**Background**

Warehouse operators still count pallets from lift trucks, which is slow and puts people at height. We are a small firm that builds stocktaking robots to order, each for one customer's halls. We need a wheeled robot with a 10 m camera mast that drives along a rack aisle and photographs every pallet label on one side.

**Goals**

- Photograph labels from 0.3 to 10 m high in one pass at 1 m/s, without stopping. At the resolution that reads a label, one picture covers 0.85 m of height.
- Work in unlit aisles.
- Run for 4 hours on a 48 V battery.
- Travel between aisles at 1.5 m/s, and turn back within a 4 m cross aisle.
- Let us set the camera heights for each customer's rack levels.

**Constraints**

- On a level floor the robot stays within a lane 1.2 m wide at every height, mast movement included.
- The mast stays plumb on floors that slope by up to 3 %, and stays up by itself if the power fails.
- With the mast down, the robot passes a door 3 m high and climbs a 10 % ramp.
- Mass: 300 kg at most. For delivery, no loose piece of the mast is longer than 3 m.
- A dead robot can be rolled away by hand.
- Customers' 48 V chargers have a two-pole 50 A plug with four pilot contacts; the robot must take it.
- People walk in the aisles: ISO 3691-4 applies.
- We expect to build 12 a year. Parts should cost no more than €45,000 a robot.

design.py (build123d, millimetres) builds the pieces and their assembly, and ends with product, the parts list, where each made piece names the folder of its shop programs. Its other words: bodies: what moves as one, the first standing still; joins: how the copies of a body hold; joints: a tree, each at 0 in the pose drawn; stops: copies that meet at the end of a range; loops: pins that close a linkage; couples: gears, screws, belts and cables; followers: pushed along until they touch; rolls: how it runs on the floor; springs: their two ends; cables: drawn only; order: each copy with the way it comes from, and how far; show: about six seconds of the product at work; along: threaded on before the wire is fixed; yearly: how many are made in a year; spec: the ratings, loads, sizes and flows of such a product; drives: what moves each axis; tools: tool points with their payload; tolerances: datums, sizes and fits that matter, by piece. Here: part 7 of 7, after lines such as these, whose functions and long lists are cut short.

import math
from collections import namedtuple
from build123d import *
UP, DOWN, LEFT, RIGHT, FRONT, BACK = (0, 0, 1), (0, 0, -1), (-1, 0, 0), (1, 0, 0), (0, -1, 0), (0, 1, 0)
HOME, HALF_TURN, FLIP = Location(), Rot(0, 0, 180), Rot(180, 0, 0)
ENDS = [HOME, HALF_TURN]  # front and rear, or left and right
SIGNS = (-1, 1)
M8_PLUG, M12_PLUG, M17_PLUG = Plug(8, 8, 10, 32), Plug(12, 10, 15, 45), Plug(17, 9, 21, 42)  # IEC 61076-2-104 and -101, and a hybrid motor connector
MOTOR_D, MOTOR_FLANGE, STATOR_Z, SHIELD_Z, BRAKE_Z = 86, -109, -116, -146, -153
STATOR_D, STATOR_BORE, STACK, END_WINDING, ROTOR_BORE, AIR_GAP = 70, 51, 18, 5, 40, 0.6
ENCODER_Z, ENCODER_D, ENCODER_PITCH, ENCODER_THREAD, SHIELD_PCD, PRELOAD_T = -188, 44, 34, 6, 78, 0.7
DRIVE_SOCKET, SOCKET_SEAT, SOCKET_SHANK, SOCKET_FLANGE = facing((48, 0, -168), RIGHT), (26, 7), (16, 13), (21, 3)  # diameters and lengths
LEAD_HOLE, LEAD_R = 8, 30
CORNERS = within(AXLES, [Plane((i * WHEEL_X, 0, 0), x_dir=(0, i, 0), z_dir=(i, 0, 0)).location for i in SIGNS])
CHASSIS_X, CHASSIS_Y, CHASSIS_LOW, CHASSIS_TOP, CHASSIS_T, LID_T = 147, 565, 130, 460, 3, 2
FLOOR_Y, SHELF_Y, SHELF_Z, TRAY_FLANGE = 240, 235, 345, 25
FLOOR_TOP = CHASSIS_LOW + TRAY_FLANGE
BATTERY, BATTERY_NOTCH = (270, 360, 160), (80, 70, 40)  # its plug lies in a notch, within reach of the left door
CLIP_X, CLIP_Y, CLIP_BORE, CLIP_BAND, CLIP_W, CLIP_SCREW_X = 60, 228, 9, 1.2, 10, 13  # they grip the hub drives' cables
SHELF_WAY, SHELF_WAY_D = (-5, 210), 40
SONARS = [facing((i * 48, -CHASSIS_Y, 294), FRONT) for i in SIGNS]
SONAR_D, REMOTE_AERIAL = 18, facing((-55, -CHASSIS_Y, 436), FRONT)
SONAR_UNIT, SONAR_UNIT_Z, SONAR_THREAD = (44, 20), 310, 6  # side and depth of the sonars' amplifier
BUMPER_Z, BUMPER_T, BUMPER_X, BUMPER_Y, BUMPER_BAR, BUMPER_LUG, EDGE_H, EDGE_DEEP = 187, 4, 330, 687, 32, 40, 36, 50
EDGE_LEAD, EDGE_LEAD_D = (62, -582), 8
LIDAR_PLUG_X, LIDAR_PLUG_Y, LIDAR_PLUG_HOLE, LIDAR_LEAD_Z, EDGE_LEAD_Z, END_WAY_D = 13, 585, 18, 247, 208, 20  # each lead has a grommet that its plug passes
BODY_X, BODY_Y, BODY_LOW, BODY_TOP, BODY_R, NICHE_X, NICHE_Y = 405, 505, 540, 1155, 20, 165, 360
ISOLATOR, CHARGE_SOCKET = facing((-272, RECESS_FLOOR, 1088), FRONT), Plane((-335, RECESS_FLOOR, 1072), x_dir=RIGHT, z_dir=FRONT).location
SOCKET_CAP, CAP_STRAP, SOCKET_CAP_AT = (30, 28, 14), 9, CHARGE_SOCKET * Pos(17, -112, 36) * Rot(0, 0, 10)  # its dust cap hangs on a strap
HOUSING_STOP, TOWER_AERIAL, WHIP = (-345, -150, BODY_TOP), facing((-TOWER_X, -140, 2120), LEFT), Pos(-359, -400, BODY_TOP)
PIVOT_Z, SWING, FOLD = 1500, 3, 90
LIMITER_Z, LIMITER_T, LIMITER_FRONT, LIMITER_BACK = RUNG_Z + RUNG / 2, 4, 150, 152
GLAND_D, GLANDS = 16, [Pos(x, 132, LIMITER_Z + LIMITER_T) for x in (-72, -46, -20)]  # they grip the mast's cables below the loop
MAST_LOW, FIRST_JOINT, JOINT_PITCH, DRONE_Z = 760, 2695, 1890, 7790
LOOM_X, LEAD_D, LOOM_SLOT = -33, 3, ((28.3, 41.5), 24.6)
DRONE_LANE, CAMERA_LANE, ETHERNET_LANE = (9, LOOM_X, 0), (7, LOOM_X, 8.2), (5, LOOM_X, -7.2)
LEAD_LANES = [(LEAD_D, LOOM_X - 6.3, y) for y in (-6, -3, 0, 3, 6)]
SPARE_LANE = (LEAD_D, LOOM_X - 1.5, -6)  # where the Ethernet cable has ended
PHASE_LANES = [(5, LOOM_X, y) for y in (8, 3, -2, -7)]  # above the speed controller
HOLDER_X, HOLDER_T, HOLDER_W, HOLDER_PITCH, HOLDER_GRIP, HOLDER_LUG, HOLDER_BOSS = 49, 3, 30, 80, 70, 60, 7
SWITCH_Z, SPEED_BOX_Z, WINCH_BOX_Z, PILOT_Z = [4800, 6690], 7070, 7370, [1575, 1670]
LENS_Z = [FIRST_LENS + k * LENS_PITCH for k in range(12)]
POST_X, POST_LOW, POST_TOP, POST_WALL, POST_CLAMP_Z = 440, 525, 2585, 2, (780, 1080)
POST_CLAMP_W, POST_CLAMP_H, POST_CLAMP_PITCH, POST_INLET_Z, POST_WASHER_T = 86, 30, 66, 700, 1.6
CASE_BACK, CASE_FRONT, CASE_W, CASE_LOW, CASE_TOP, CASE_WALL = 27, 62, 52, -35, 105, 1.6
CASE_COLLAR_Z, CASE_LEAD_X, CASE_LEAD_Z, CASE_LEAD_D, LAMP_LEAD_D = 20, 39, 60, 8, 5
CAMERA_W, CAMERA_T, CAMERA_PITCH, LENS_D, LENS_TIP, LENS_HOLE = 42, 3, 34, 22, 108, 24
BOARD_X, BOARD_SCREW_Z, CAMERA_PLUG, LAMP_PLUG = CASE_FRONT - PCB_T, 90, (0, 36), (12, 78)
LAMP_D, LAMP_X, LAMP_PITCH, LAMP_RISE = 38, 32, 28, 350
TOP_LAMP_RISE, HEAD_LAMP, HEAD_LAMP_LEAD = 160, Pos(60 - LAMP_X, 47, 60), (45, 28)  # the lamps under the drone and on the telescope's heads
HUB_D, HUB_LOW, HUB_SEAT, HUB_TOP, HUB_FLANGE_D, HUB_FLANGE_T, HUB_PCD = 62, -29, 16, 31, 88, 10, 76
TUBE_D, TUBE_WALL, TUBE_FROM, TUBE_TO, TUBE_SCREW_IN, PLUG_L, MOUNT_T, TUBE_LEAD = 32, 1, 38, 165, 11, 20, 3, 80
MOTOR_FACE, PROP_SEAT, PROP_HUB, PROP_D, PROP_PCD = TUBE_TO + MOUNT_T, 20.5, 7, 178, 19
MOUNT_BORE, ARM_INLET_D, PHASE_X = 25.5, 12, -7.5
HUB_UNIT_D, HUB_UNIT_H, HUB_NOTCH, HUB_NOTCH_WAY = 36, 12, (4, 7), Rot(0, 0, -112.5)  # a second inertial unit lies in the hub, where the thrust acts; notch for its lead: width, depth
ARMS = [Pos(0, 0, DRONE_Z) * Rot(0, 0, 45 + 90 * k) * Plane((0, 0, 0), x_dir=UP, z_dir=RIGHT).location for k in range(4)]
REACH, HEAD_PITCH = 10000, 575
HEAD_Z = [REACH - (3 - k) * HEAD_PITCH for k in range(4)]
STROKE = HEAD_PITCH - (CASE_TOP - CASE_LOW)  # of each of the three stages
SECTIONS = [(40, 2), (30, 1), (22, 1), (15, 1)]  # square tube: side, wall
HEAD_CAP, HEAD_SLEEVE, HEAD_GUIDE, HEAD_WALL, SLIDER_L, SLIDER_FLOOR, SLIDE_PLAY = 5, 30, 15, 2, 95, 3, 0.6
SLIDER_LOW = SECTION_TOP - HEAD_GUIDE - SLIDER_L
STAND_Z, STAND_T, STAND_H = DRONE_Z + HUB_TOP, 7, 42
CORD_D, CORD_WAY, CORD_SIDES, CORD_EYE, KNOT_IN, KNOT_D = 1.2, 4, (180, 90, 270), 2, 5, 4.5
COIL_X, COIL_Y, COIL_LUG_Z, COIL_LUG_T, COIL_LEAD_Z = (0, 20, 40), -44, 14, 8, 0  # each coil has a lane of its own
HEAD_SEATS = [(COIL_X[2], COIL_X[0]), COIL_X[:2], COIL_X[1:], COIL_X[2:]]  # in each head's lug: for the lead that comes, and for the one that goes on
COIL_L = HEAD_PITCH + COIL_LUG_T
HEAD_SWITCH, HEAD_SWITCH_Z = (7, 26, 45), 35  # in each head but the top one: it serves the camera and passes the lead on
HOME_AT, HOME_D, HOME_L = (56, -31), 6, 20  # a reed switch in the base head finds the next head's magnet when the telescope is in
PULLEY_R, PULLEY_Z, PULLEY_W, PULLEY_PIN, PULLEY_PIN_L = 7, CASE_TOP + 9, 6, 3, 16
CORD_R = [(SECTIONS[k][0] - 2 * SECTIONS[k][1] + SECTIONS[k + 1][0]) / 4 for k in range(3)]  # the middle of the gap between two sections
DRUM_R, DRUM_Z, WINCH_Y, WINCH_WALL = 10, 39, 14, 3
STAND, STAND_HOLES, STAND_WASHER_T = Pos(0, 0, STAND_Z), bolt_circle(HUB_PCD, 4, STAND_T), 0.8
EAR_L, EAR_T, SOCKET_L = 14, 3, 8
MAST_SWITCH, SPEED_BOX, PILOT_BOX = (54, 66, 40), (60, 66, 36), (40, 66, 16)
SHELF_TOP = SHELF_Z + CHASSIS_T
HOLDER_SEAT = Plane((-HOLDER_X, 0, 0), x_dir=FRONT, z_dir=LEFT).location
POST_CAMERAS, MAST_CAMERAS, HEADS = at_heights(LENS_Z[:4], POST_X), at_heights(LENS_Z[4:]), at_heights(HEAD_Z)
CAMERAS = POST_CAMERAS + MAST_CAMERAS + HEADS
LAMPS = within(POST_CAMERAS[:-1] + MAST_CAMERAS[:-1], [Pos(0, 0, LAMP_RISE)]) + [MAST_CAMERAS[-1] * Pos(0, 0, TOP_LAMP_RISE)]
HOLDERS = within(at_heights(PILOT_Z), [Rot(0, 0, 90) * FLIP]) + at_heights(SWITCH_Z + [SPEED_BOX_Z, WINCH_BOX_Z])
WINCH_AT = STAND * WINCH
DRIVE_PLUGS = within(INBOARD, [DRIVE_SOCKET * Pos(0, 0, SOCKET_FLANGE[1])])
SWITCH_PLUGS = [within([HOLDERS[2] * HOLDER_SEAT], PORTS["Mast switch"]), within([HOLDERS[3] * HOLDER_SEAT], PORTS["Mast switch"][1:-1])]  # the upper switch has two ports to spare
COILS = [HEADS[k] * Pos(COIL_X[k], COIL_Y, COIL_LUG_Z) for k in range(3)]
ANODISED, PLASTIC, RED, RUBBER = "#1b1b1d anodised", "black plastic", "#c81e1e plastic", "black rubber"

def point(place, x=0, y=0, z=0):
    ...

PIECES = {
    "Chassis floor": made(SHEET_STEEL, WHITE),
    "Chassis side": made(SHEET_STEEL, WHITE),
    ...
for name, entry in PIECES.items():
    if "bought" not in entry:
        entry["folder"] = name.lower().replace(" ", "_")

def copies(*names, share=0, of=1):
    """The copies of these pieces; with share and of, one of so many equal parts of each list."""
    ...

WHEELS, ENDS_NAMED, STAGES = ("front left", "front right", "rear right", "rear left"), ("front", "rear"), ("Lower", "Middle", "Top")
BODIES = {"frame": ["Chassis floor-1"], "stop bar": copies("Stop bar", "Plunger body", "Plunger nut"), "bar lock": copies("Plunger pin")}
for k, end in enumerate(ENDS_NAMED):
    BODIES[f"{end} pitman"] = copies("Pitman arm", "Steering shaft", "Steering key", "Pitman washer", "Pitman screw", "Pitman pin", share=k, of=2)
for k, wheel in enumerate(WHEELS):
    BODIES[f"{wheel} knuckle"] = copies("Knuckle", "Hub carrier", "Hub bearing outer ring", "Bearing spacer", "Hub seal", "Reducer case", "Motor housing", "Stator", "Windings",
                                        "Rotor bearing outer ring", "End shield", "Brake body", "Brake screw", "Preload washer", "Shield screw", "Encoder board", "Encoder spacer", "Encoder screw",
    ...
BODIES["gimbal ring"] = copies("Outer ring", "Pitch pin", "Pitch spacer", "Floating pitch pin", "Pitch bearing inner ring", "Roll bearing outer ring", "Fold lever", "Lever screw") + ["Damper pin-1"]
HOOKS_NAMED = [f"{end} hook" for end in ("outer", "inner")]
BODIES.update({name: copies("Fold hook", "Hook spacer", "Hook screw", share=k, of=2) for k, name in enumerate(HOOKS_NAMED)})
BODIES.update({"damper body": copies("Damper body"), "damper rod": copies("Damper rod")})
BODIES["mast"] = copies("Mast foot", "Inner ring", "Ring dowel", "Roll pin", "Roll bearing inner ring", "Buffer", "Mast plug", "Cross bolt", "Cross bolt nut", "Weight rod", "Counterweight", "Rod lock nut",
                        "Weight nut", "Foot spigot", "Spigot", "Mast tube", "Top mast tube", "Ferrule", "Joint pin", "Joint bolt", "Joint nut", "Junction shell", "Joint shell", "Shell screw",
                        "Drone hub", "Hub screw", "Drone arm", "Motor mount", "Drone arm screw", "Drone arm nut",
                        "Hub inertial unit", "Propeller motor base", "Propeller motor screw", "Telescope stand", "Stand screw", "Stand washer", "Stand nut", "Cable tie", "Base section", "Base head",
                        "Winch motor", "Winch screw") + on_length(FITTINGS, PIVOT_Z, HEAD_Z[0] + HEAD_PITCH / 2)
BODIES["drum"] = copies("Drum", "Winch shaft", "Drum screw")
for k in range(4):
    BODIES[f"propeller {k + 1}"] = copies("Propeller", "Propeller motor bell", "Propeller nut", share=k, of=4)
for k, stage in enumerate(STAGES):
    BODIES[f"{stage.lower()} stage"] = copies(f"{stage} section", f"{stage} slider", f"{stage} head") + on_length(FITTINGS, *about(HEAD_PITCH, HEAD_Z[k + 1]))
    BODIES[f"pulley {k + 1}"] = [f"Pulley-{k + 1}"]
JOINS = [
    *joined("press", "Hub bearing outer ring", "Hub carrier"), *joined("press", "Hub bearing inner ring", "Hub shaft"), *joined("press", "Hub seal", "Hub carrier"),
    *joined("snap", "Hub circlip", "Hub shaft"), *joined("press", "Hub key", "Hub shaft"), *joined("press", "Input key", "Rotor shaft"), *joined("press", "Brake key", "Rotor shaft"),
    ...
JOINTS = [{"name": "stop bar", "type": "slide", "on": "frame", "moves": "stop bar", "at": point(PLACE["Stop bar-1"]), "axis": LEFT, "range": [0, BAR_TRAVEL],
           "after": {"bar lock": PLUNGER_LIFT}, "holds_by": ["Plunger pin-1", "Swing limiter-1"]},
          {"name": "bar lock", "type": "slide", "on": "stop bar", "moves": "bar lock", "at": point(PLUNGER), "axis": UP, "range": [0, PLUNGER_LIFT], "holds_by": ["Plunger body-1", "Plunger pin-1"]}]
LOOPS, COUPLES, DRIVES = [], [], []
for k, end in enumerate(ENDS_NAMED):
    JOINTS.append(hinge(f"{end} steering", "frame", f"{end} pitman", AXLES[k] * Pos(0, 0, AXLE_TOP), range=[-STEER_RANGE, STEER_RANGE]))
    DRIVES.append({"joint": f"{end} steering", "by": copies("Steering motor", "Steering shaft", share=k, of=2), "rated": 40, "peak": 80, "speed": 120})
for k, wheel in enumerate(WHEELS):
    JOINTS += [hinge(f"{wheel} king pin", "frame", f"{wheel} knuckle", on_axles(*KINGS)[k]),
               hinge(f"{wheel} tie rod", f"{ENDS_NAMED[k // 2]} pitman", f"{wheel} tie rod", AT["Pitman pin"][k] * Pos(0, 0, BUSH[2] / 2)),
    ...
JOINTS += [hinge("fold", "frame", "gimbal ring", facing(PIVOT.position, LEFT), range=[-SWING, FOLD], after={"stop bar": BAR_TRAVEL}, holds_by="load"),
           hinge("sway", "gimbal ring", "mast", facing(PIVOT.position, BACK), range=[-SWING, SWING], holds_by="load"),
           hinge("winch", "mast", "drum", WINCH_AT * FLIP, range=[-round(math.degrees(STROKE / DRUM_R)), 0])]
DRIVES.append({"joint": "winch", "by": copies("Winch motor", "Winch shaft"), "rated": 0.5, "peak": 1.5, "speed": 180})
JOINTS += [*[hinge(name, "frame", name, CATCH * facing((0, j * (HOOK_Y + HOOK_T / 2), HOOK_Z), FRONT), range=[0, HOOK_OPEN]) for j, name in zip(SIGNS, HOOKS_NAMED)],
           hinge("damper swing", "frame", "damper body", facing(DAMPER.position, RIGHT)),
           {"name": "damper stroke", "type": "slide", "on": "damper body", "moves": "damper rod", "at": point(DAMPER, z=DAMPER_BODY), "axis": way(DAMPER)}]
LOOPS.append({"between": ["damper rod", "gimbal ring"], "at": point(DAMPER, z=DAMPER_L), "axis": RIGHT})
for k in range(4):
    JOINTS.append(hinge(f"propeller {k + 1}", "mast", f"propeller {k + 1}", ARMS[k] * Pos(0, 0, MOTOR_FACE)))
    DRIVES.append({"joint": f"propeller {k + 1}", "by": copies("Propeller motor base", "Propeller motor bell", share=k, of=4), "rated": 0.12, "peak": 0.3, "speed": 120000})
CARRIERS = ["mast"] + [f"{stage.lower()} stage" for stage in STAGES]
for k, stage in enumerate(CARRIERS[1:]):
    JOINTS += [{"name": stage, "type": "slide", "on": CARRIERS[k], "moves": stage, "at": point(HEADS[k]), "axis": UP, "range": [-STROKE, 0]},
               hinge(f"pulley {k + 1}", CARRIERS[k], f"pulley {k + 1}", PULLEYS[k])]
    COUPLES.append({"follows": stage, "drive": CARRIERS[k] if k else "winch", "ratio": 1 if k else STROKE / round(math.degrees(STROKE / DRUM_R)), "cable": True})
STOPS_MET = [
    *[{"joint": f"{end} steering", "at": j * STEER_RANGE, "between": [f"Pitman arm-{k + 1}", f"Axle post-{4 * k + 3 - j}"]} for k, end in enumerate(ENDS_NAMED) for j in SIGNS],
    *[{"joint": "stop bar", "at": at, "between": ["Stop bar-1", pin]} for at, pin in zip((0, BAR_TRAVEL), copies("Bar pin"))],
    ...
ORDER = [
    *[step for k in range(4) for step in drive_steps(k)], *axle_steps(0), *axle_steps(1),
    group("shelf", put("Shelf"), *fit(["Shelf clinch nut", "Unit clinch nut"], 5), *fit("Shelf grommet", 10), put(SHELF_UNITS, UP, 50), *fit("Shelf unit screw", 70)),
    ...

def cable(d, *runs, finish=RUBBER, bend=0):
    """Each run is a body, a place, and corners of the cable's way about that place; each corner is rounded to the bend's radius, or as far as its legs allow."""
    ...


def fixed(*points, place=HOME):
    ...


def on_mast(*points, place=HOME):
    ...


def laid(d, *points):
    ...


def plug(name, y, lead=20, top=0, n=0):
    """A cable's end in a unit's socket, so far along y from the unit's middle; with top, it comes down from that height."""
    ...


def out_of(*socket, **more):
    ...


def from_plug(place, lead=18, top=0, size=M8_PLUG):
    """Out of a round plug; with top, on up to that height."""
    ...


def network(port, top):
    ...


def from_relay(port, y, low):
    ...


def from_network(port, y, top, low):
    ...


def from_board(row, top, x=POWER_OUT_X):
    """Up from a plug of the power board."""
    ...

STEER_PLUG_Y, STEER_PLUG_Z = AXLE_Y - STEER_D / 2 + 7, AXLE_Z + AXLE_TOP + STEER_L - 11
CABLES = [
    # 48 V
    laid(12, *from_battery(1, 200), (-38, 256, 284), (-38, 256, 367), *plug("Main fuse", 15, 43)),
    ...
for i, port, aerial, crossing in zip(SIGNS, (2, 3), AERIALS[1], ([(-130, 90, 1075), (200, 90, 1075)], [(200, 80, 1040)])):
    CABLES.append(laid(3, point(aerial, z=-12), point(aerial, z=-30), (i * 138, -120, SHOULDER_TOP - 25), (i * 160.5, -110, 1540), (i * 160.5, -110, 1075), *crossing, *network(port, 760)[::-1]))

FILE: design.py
for k, (j, end) in enumerate(zip(SIGNS, ENDS)):
    to_lidar = [[(i * LIDAR_PLUG_X, j * (CHASSIS_Y - 55), LIDAR_LEAD_Z), (i * LIDAR_PLUG_X, j * LIDAR_PLUG_Y, LIDAR_LEAD_Z), (i * LIDAR_PLUG_X, j * LIDAR_PLUG_Y, BUMPER_Z - BUMPER_T + M12_PLUG.length)] for i in SIGNS]
    CABLES += [
        laid(5, *out_of("Motor controller", (-12, 22)[k], 16, 398, n=1), *plug("Motor controller", -15 * j, 16, 398, 2 * k)),
        laid(6, *out_of("Motor controller", 32 * j, 26, n=1), (-4, 70 * j, STEER_PLUG_Z), (0, 300 * j, STEER_PLUG_Z), (0, STEER_PLUG_Y * j, STEER_PLUG_Z)),
        laid(6, *from_relay(2 + k, (14, -6)[k], 436), (-70, 200 * j, 436), (-70, 470 * j, 400), *to_lidar[0]),
        laid(5, *from_network(9 + k, (-1, 15)[k], 624 - 6 * k, 425), (72, 470 * j, 400), *to_lidar[1]),
        cable(3, fixed(*from_relay(4 + k, (20, -12)[k], 444), (-70, 200 * j, 444), (-66, 476 * j, 406), (-66, 500 * j, EDGE_LEAD_Z + 20)),
              fixed((EDGE_LEAD[0], 30 - CHASSIS_Y, EDGE_LEAD_Z), (*EDGE_LEAD, EDGE_LEAD_Z), (*EDGE_LEAD, BUMPER_Z - EDGE_H - 10), *[(EDGE_LEAD[0], -BUMPER_Y - 15, BUMPER_Z - EDGE_H - out) for out in (10, 0)], place=end)),
        cable(3, fixed(*from_network(11 + k, (5, 9)[k], 611 - 5 * k, 436), (80, 60 * j, 436), (80, 480 * j, 436)),
              fixed(point(REMOTE_AERIAL, z=-50), point(REMOTE_AERIAL, z=-12), place=end)),
        laid(4, *out_of("Motor controller", 28 * j, 14, 398, n=2 * k), (55, 260 * j, 398), (55, 470 * j, 370), *[(0, j * (CHASSIS_Y - CHASSIS_T - SONAR_UNIT[1] - out), SONAR_UNIT_Z + 12) for out in (30, 0)]),
        *[cable(3, fixed(point(place, z=-45), point(place, z=-60), *[(place.position.X / 4, y, SONAR_UNIT_Z - 8) for y in (60 - CHASSIS_Y, CHASSIS_T + SONAR_UNIT[1] - CHASSIS_Y)], place=end)) for place in SONARS],
    ]
    # A hub drive's cable goes down through the shelf to a clip on the floor, and lies in a slack loop under the linkage; from the socket, leads go round the brake to windings, encoder and brake
    for n, i in enumerate(SIGNS):
        side, knuckle, (rear, _, level) = -i * j, f"{WHEELS[2 * k + n]} knuckle", point(DRIVE_SOCKET, z=-SOCKET_SHANK[1])
        x, low, behind_battery = SHELF_WAY[0] + 6 * side, FLOOR_TOP + CLIP_BAND + CLIP_BORE / 2, j * (BATTERY[1] / 2 + 10)
        CABLES.append(cable(CLIP_BORE, fixed(*out_of("Motor controller", (4 + 6 * side) * j, 22 - x + 12, n=2 * k), (x, SHELF_WAY[1] * j, SHELF_TOP + 20), (x, SHELF_WAY[1] * j, 300),
                                             (side * CLIP_X, behind_battery, 240), (side * CLIP_X, behind_battery, low), (side * CLIP_X, (FLOOR_Y + 6) * j, low), (0, 330 * j, low + 12)),
                            (knuckle, HOME, *from_plug(DRIVE_PLUGS[2 * k + n], 42, size=M17_PLUG)[::-1]), bend=30))
        for d, run in ((4, [(rear - 2, -2, level), (rear - 2, -16, level), (20, -LEAD_R - 2, level), (0, -LEAD_R - 2, level), (0, -LEAD_R - 1, BRAKE_Z), (0, -LEAD_R, STATOR_Z - STACK - END_WINDING)]),
                       (3, [(rear - 1.5, 0, level - 3), (rear - 1.5, -8, ENCODER_Z + 3), (20, -LEAD_R - 2, ENCODER_Z + 3), (0, -LEAD_R - 2, ENCODER_Z + 3), (0, -20, ENCODER_Z + 3)]),
                       (3, [(rear - 1.5, 3, level), (rear - 3, 22, level), (16, 23, level)])):
            CABLES.append(cable(d, (knuckle, CORNERS[2 * k + n], *[(i * a, b, c) for a, b, c in run])))

# The post's cameras
INTO_CAMERA = [(CASE_LEAD_X + 5, 0, CASE_LEAD_Z), (CASE_LEAD_X + 5, 0, 13)]
for k, z in enumerate(LENS_Z[:4]):
    y, level, x = (-1.7, 1.7)[k % 2], POST_INLET_Z + (-1.7, 1.7)[k // 2], (-8, 8, 0, -8)[k]
    CABLES.append(cable(LEAD_D, fixed(*network(4 + k, 670), (BODY_X - 45, y, level), (POST_X + x, y, level)),
                        fixed((x, y, CASE_LEAD_Z), *INTO_CAMERA, place=POST_CAMERAS[k])))

# The mast's three cables pass glands in the limiter, and rise in a slack loop inside the left beam
LOOM_TOP, LOOM_LOW = DRONE_Z - 90, PIVOT_Z + 190


def in_lane(lane, z):
    return (*lane[1:], z)


def up_the_mast(n, lane, feed, *end):
    x, y, _ = point(GLANDS[n])
    return cable(lane[0], fixed(*feed, (x, y, LIMITER_Z - 90 + 10 * n), (x, y, LIMITER_Z + 68)), on_mast((10 * n - 60, 66 + 4 * n, PIVOT_Z + 120), in_lane(lane, LOOM_LOW), *end), bend=40)


def into_lane(n, lane, rise):
    """Round the plate of a holder into a lane, which is reached so far above or below it."""
    z, sense = HOLDERS[n].position.Z, math.copysign(1, rise)
    return [(-HOLDER_X - 6, -32, z + rise - 35 * sense), (LOOM_X - 14, lane[2] - 6, z + rise - 16 * sense), in_lane(lane, z + rise)]


def holder_socket(n, size, along):
    return [point(HOLDERS[n] * HOLDER_SEAT, size[0] / 2 + SOCKET_L + out, along, size[2] / 2) for out in (0, 34)]


def from_holder(n, size, along, lane, rise):
    return holder_socket(n, size, along) + into_lane(n, lane, rise)


def from_switch(n, port, lane, sense):
    """From a plug of the lower or the upper switch, up or down; the middle ports' leads pass outside the others."""
    place, z = SWITCH_PLUGS[n][port], SWITCH_Z[n]
    return from_plug(place, 22 if abs(place.position.Z - z) < 15 else 14, z + 45 * sense) + into_lane(2 + n, lane, 100 * sense)


def past_drone(lane, n):
    """Out of a lane, and up between the two front arms."""
    return [in_lane(lane, LOOM_TOP - 30 + 4 * n), (-46, -36, LOOM_TOP - 10 + 4 * n), (4 * n - 8, -62, DRONE_Z - 55), (4 * n - 8, -58, STAND_Z + 40)]


SPEED_FEED = holder_socket(4, SPEED_BOX, -18)
CABLES += [
    up_the_mast(0, ETHERNET_LANE, [*network(1, 740), (200, 120, 880), (110, 122, 1010)], *from_switch(0, 3, ETHERNET_LANE, -1)[::-1]),
    up_the_mast(1, DRONE_LANE, [*out_of("Drone contactor", -15, 29, 800, 1), (-205, 135, 960)], in_lane(DRONE_LANE, SPEED_BOX_Z - 130), (*SPEED_FEED[1][:2], SPEED_BOX_Z - 70), *SPEED_FEED[::-1]),
    up_the_mast(2, CAMERA_LANE, [*from_board(0, 770), (-195, 120, 930)], in_lane(CAMERA_LANE, SPEED_BOX_Z - 100)),
    cable(ETHERNET_LANE[0], on_mast(*from_switch(0, 4, ETHERNET_LANE, 1), *from_switch(1, 2, ETHERNET_LANE, -1)[::-1])),
    *[cable(LEAD_D, on_mast(*branch)) for branch in (from_holder(0, PILOT_BOX, 0, CAMERA_LANE, 135), from_holder(1, PILOT_BOX, 0, CAMERA_LANE, 45), from_switch(0, 5, CAMERA_LANE, 1), from_switch(1, 1, CAMERA_LANE, -1),
                                                     from_holder(4, SPEED_BOX, -10, CAMERA_LANE, -100),
                                                     from_holder(4, SPEED_BOX, 22, LEAD_LANES[2], 130) + from_holder(5, PILOT_BOX, -15, LEAD_LANES[2], -100)[::-1])],
]
# The mast's cameras: each one's switch, its port there, and its lane
for place, (n, port, lane) in zip(MAST_CAMERAS, ((0, 2, LEAD_LANES[2]), (0, 1, LEAD_LANES[1]), (0, 0, LEAD_LANES[0]), (0, 7, LEAD_LANES[0]), (0, 6, LEAD_LANES[1]),
                                                 (1, 0, LEAD_LANES[0]), (1, 5, SPARE_LANE), (1, 4, LEAD_LANES[0]))):
    sense = math.copysign(1, place.position.Z - SWITCH_Z[n])
    CABLES.append(cable(LEAD_D, on_mast(*from_switch(n, port, lane, sense)),
                        on_mast(in_lane(lane, CASE_LEAD_Z - 25 * sense), (-22, -32, CASE_LEAD_Z - 5 * sense), (CASE_LEAD_X - 4, -44, CASE_LEAD_Z), (CASE_LEAD_X, -CASE_W / 2, CASE_LEAD_Z), *INTO_CAMERA, place=place)))
# The telescope's lead: from the top of a head's lug to its switch, and from there to its camera and to the lower end of the next coil
for k, (body, place) in enumerate(zip(CARRIERS, HEADS)):
    x, switch_x = HEAD_SEATS[k][0], CASE_BACK + CASE_WALL + HEAD_SWITCH[0]
    start = [on_mast(*from_switch(1, 3, LEAD_LANES[1], 1), *past_drone(LEAD_LANES[1], 1)), (body, place, (x, COIL_Y, CASE_LOW))] if k == 0 else [(body, place, (x, COIL_Y, COIL_LUG_Z + COIL_LUG_T))]
    end = [(CASE_LEAD_X + 7, -4, CASE_LEAD_Z), (switch_x, 0, CASE_LEAD_Z)] if k < 3 else INTO_CAMERA
    inlet = [(a, b, CASE_LEAD_Z) for a, b in ([(CASE_LEAD_X, -20)], [(10, -32), (32, -32), (45, -21)], [(45, -20)], [(CASE_LEAD_X, -20)])[k]]
    CABLES.append(cable(LEAD_D, *start, (body, place, (x, COIL_Y, CASE_LEAD_Z), *inlet, *end)))
    if k < 3:
        CABLES += [cable(LEAD_D, (body, place, (switch_x, -6, 45), (CASE_LEAD_X + 7, -6, 45), (CASE_LEAD_X + 7, -6, 13))),
                   cable(LEAD_D, (body, place, (33, -8, HEAD_SWITCH_Z), (33, -8, COIL_LEAD_Z), (CASE_LEAD_X - 4, -32, COIL_LEAD_Z), *[(COIL_X[k], COIL_Y, z) for z in (COIL_LEAD_Z, COIL_LUG_Z)]))]
# From the winch driver to the home switch and the winch motor; its 24 V and CAN go on to the hub's inertial unit
CABLES += [
    cable(LEAD_D, on_mast(*from_holder(5, PILOT_BOX, 18, LEAD_LANES[2], 100), *past_drone(LEAD_LANES[2], 4)), on_mast(*[(*HOME_AT, z) for z in (CASE_LOW - 30, CASE_TOP - HOME_L)], place=HEADS[0])),
    cable(LEAD_D, on_mast(*from_holder(5, PILOT_BOX, 8, LEAD_LANES[3], 106), in_lane(LEAD_LANES[3], LOOM_TOP - 40), (-62, 0, DRONE_Z - 40)), on_mast((-85, -35, -12.5), (-85, 0, -12.5), (-62.5, 0, -12.5), place=WINCH_AT)),
    cable(LEAD_D, on_mast(*from_holder(5, PILOT_BOX, -2, LEAD_LANES[4], 112), *past_drone(LEAD_LANES[4], -1)[:3]),
          on_mast(*[(r, 0, -HUB_NOTCH[1] / 2) for r in (HUB_D, HUB_UNIT_D / 2)], place=STAND * HUB_NOTCH_WAY)),
]
# From each camera to its board, and from the board to its lamp
CABLES += [cable(LEAD_D, (body, place, (CASE_LEAD_X + 9, 0, 13), (CASE_LEAD_X + 9, *CAMERA_PLUG), (BOARD_X - 2, *CAMERA_PLUG)))
           for body, place in zip(["frame"] * len(POST_CAMERAS) + ["mast"] * len(MAST_CAMERAS) + CARRIERS, CAMERAS)]

for place, lamp in zip(POST_CAMERAS[:-1] + MAST_CAMERAS, LAMPS):
    body, round_clamp = ("frame", [(40, 0, CASE_TOP + 50), (40, 0, CASE_TOP + 120)]) if place.position.X else ("mast", [])
    CABLES.append(cable(LEAD_D, (body, place, (BOARD_X - 2, *LAMP_PLUG), (CASE_LEAD_X + 8, *LAMP_PLUG), (-LOOM_X, 0, LAMP_PLUG[1]), (-LOOM_X, 0, CASE_TOP + 12), *round_clamp),
                        (body, lamp, (LAMP_X - 2, 0, -28), (LAMP_X - 2, 0, -14))))
for body, place in zip(CARRIERS, HEADS):
    x, low = HEAD_LAMP_LEAD
    CABLES.append(cable(LEAD_D, (body, place, (BOARD_X - 2, *LAMP_PLUG), (x, *LAMP_PLUG), (x, LAMP_PLUG[0], low), (x, CASE_W / 2 + 10, low)),
                        (body, place * HEAD_LAMP, (LAMP_X - 2, 0, low - HEAD_LAMP.position.Z), (LAMP_X - 2, 0, -14))))
# The propeller motors' phases
for k, (arm, lane) in enumerate(zip(ARMS, PHASE_LANES)):
    j = math.copysign(1, lane[2])
    round_mast = [(-28, 36 * j, LOOM_TOP + 18), (8, 46 * j, LOOM_TOP + 26)] if k in (0, 3) else []
    CABLES.append(cable(lane[0], on_mast(*from_holder(4, SPEED_BOX, 6 * k - 3, lane, 100 + 6 * k), in_lane(lane, LOOM_TOP), *round_mast),
                        on_mast((-45, 0, TUBE_LEAD - 29), (PHASE_X, 0, TUBE_LEAD + 10), (PHASE_X, 0, MOTOR_FACE), place=arm)))
# The telescope's cords
for k in range(3):
    turned_to = HEADS[k] * Rot(0, 0, CORD_SIDES[k])
    outer, inner, knot = CORD_R[k] + 2 * PULLEY_R, CORD_R[k], SECTIONS[k + 1][0] / 2 - KNOT_IN
    start = (CARRIERS[k - 1], turned_to, (outer, 0, CASE_TOP - HEAD_PITCH)) if k else ("drum", turned_to, (outer, 0, STAND_Z + DRUM_Z - HEAD_Z[0]))
    CABLES.append(cable(CORD_D, start, (CARRIERS[k], turned_to, (outer, 0, PULLEY_Z + PULLEY_R), (inner, 0, PULLEY_Z + PULLEY_R)),
                        (CARRIERS[k + 1], turned_to, (inner, 0, SLIDER_LOW - CORD_D), (knot, 0, SLIDER_LOW - CORD_D), (knot, 0, SLIDER_LOW + SLIDER_FLOOR)), finish="grey plastic"))

CABLES += [
    cable(CAP_STRAP, fixed((0, -27, 8), (2, -50, 26), place=CHARGE_SOCKET), fixed((0, 35, 0), (0, -28, 0), place=SOCKET_CAP_AT), bend=100),
    cable(3, fixed((-268, -515, 1078), (-256, -512, 1030), (-276, -500, 990), (-305, -486, 992)), finish=RED, bend=100),
    cable(4, fixed(point(WHIP, z=15), (-337, -400, 1245), (-282, -400, 1330), (-210, -400, 1375)), bend=400),
]

product = {
    "name": "Stocktaking robot with a propeller-stabilised camera mast",
    "yearly": 12,
    "pieces": PIECES,
    "bodies": BODIES,
    "joins": JOINS,
    "joints": JOINTS,
    "loops": LOOPS,
    "couples": COUPLES,
    "stops": STOPS_MET,
    "followers": [{"joint": name, "between": [hook, "Mast foot-1"], "toward": -1} for name, hook in zip(HOOKS_NAMED, copies("Fold hook"))],
    "springs": [{"copy": f"Coiled cord-{k + 1}", "from": [CARRIERS[k], point(coil)], "to": [CARRIERS[k + 1], point(coil, z=COIL_L)]} for k, coil in enumerate(COILS)],
    "drives": DRIVES,
    "rolls": {"along": FRONT, "wheels": [[f"{wheel} wheel", f"Tyre-{k + 1}"] for k, wheel in enumerate(WHEELS)]},
    # It carries nothing but its own cameras; the payload is the room left for a heavier top lens
    "tools": [{"on": f"Camera-{len(CAMERAS)}", "at": [LENS_TIP, 0, REACH], "payload_kg": 0.1}],
    "cables": CABLES,
    "order": ORDER,
    # Each steering arm is screwed to its bare knuckle, and the dowel holes are drilled and reamed through both; the two stay a pair
    "tolerances": {"together": [["Knuckle", "Steering arm"]]},
    "show": [
        {"move": {"winch": -round(math.degrees(STROKE / DRUM_R))}, "seconds": 1},
        {"move": {"winch": 0, "front steering": 15, "rear steering": -15}, "seconds": 1.5},
        {"move": {"front steering": 0, "rear steering": 0, "fold": -2, "sway": 2}, "seconds": 0.8},
        {"move": {"fold": 0, "sway": 0, **{f"propeller {k + 1}": 1440 for k in range(4)}}, "seconds": 1},
        {"light": True, "seconds": 0.3},
        {"move": {"roll": 1200, **{f"propeller {k + 1}": 4320 for k in range(4)}}, "seconds": 2, "steady": True},
    ],
    # Driving, lamps, computer, brakes and propellers take about 530 W on average, of the 2160 Wh that the battery gives.
    "spec": {"grams": 250000, "volts": 48, "run_hours": 4, "size": [None, None, REACH + CASE_TOP]},
}
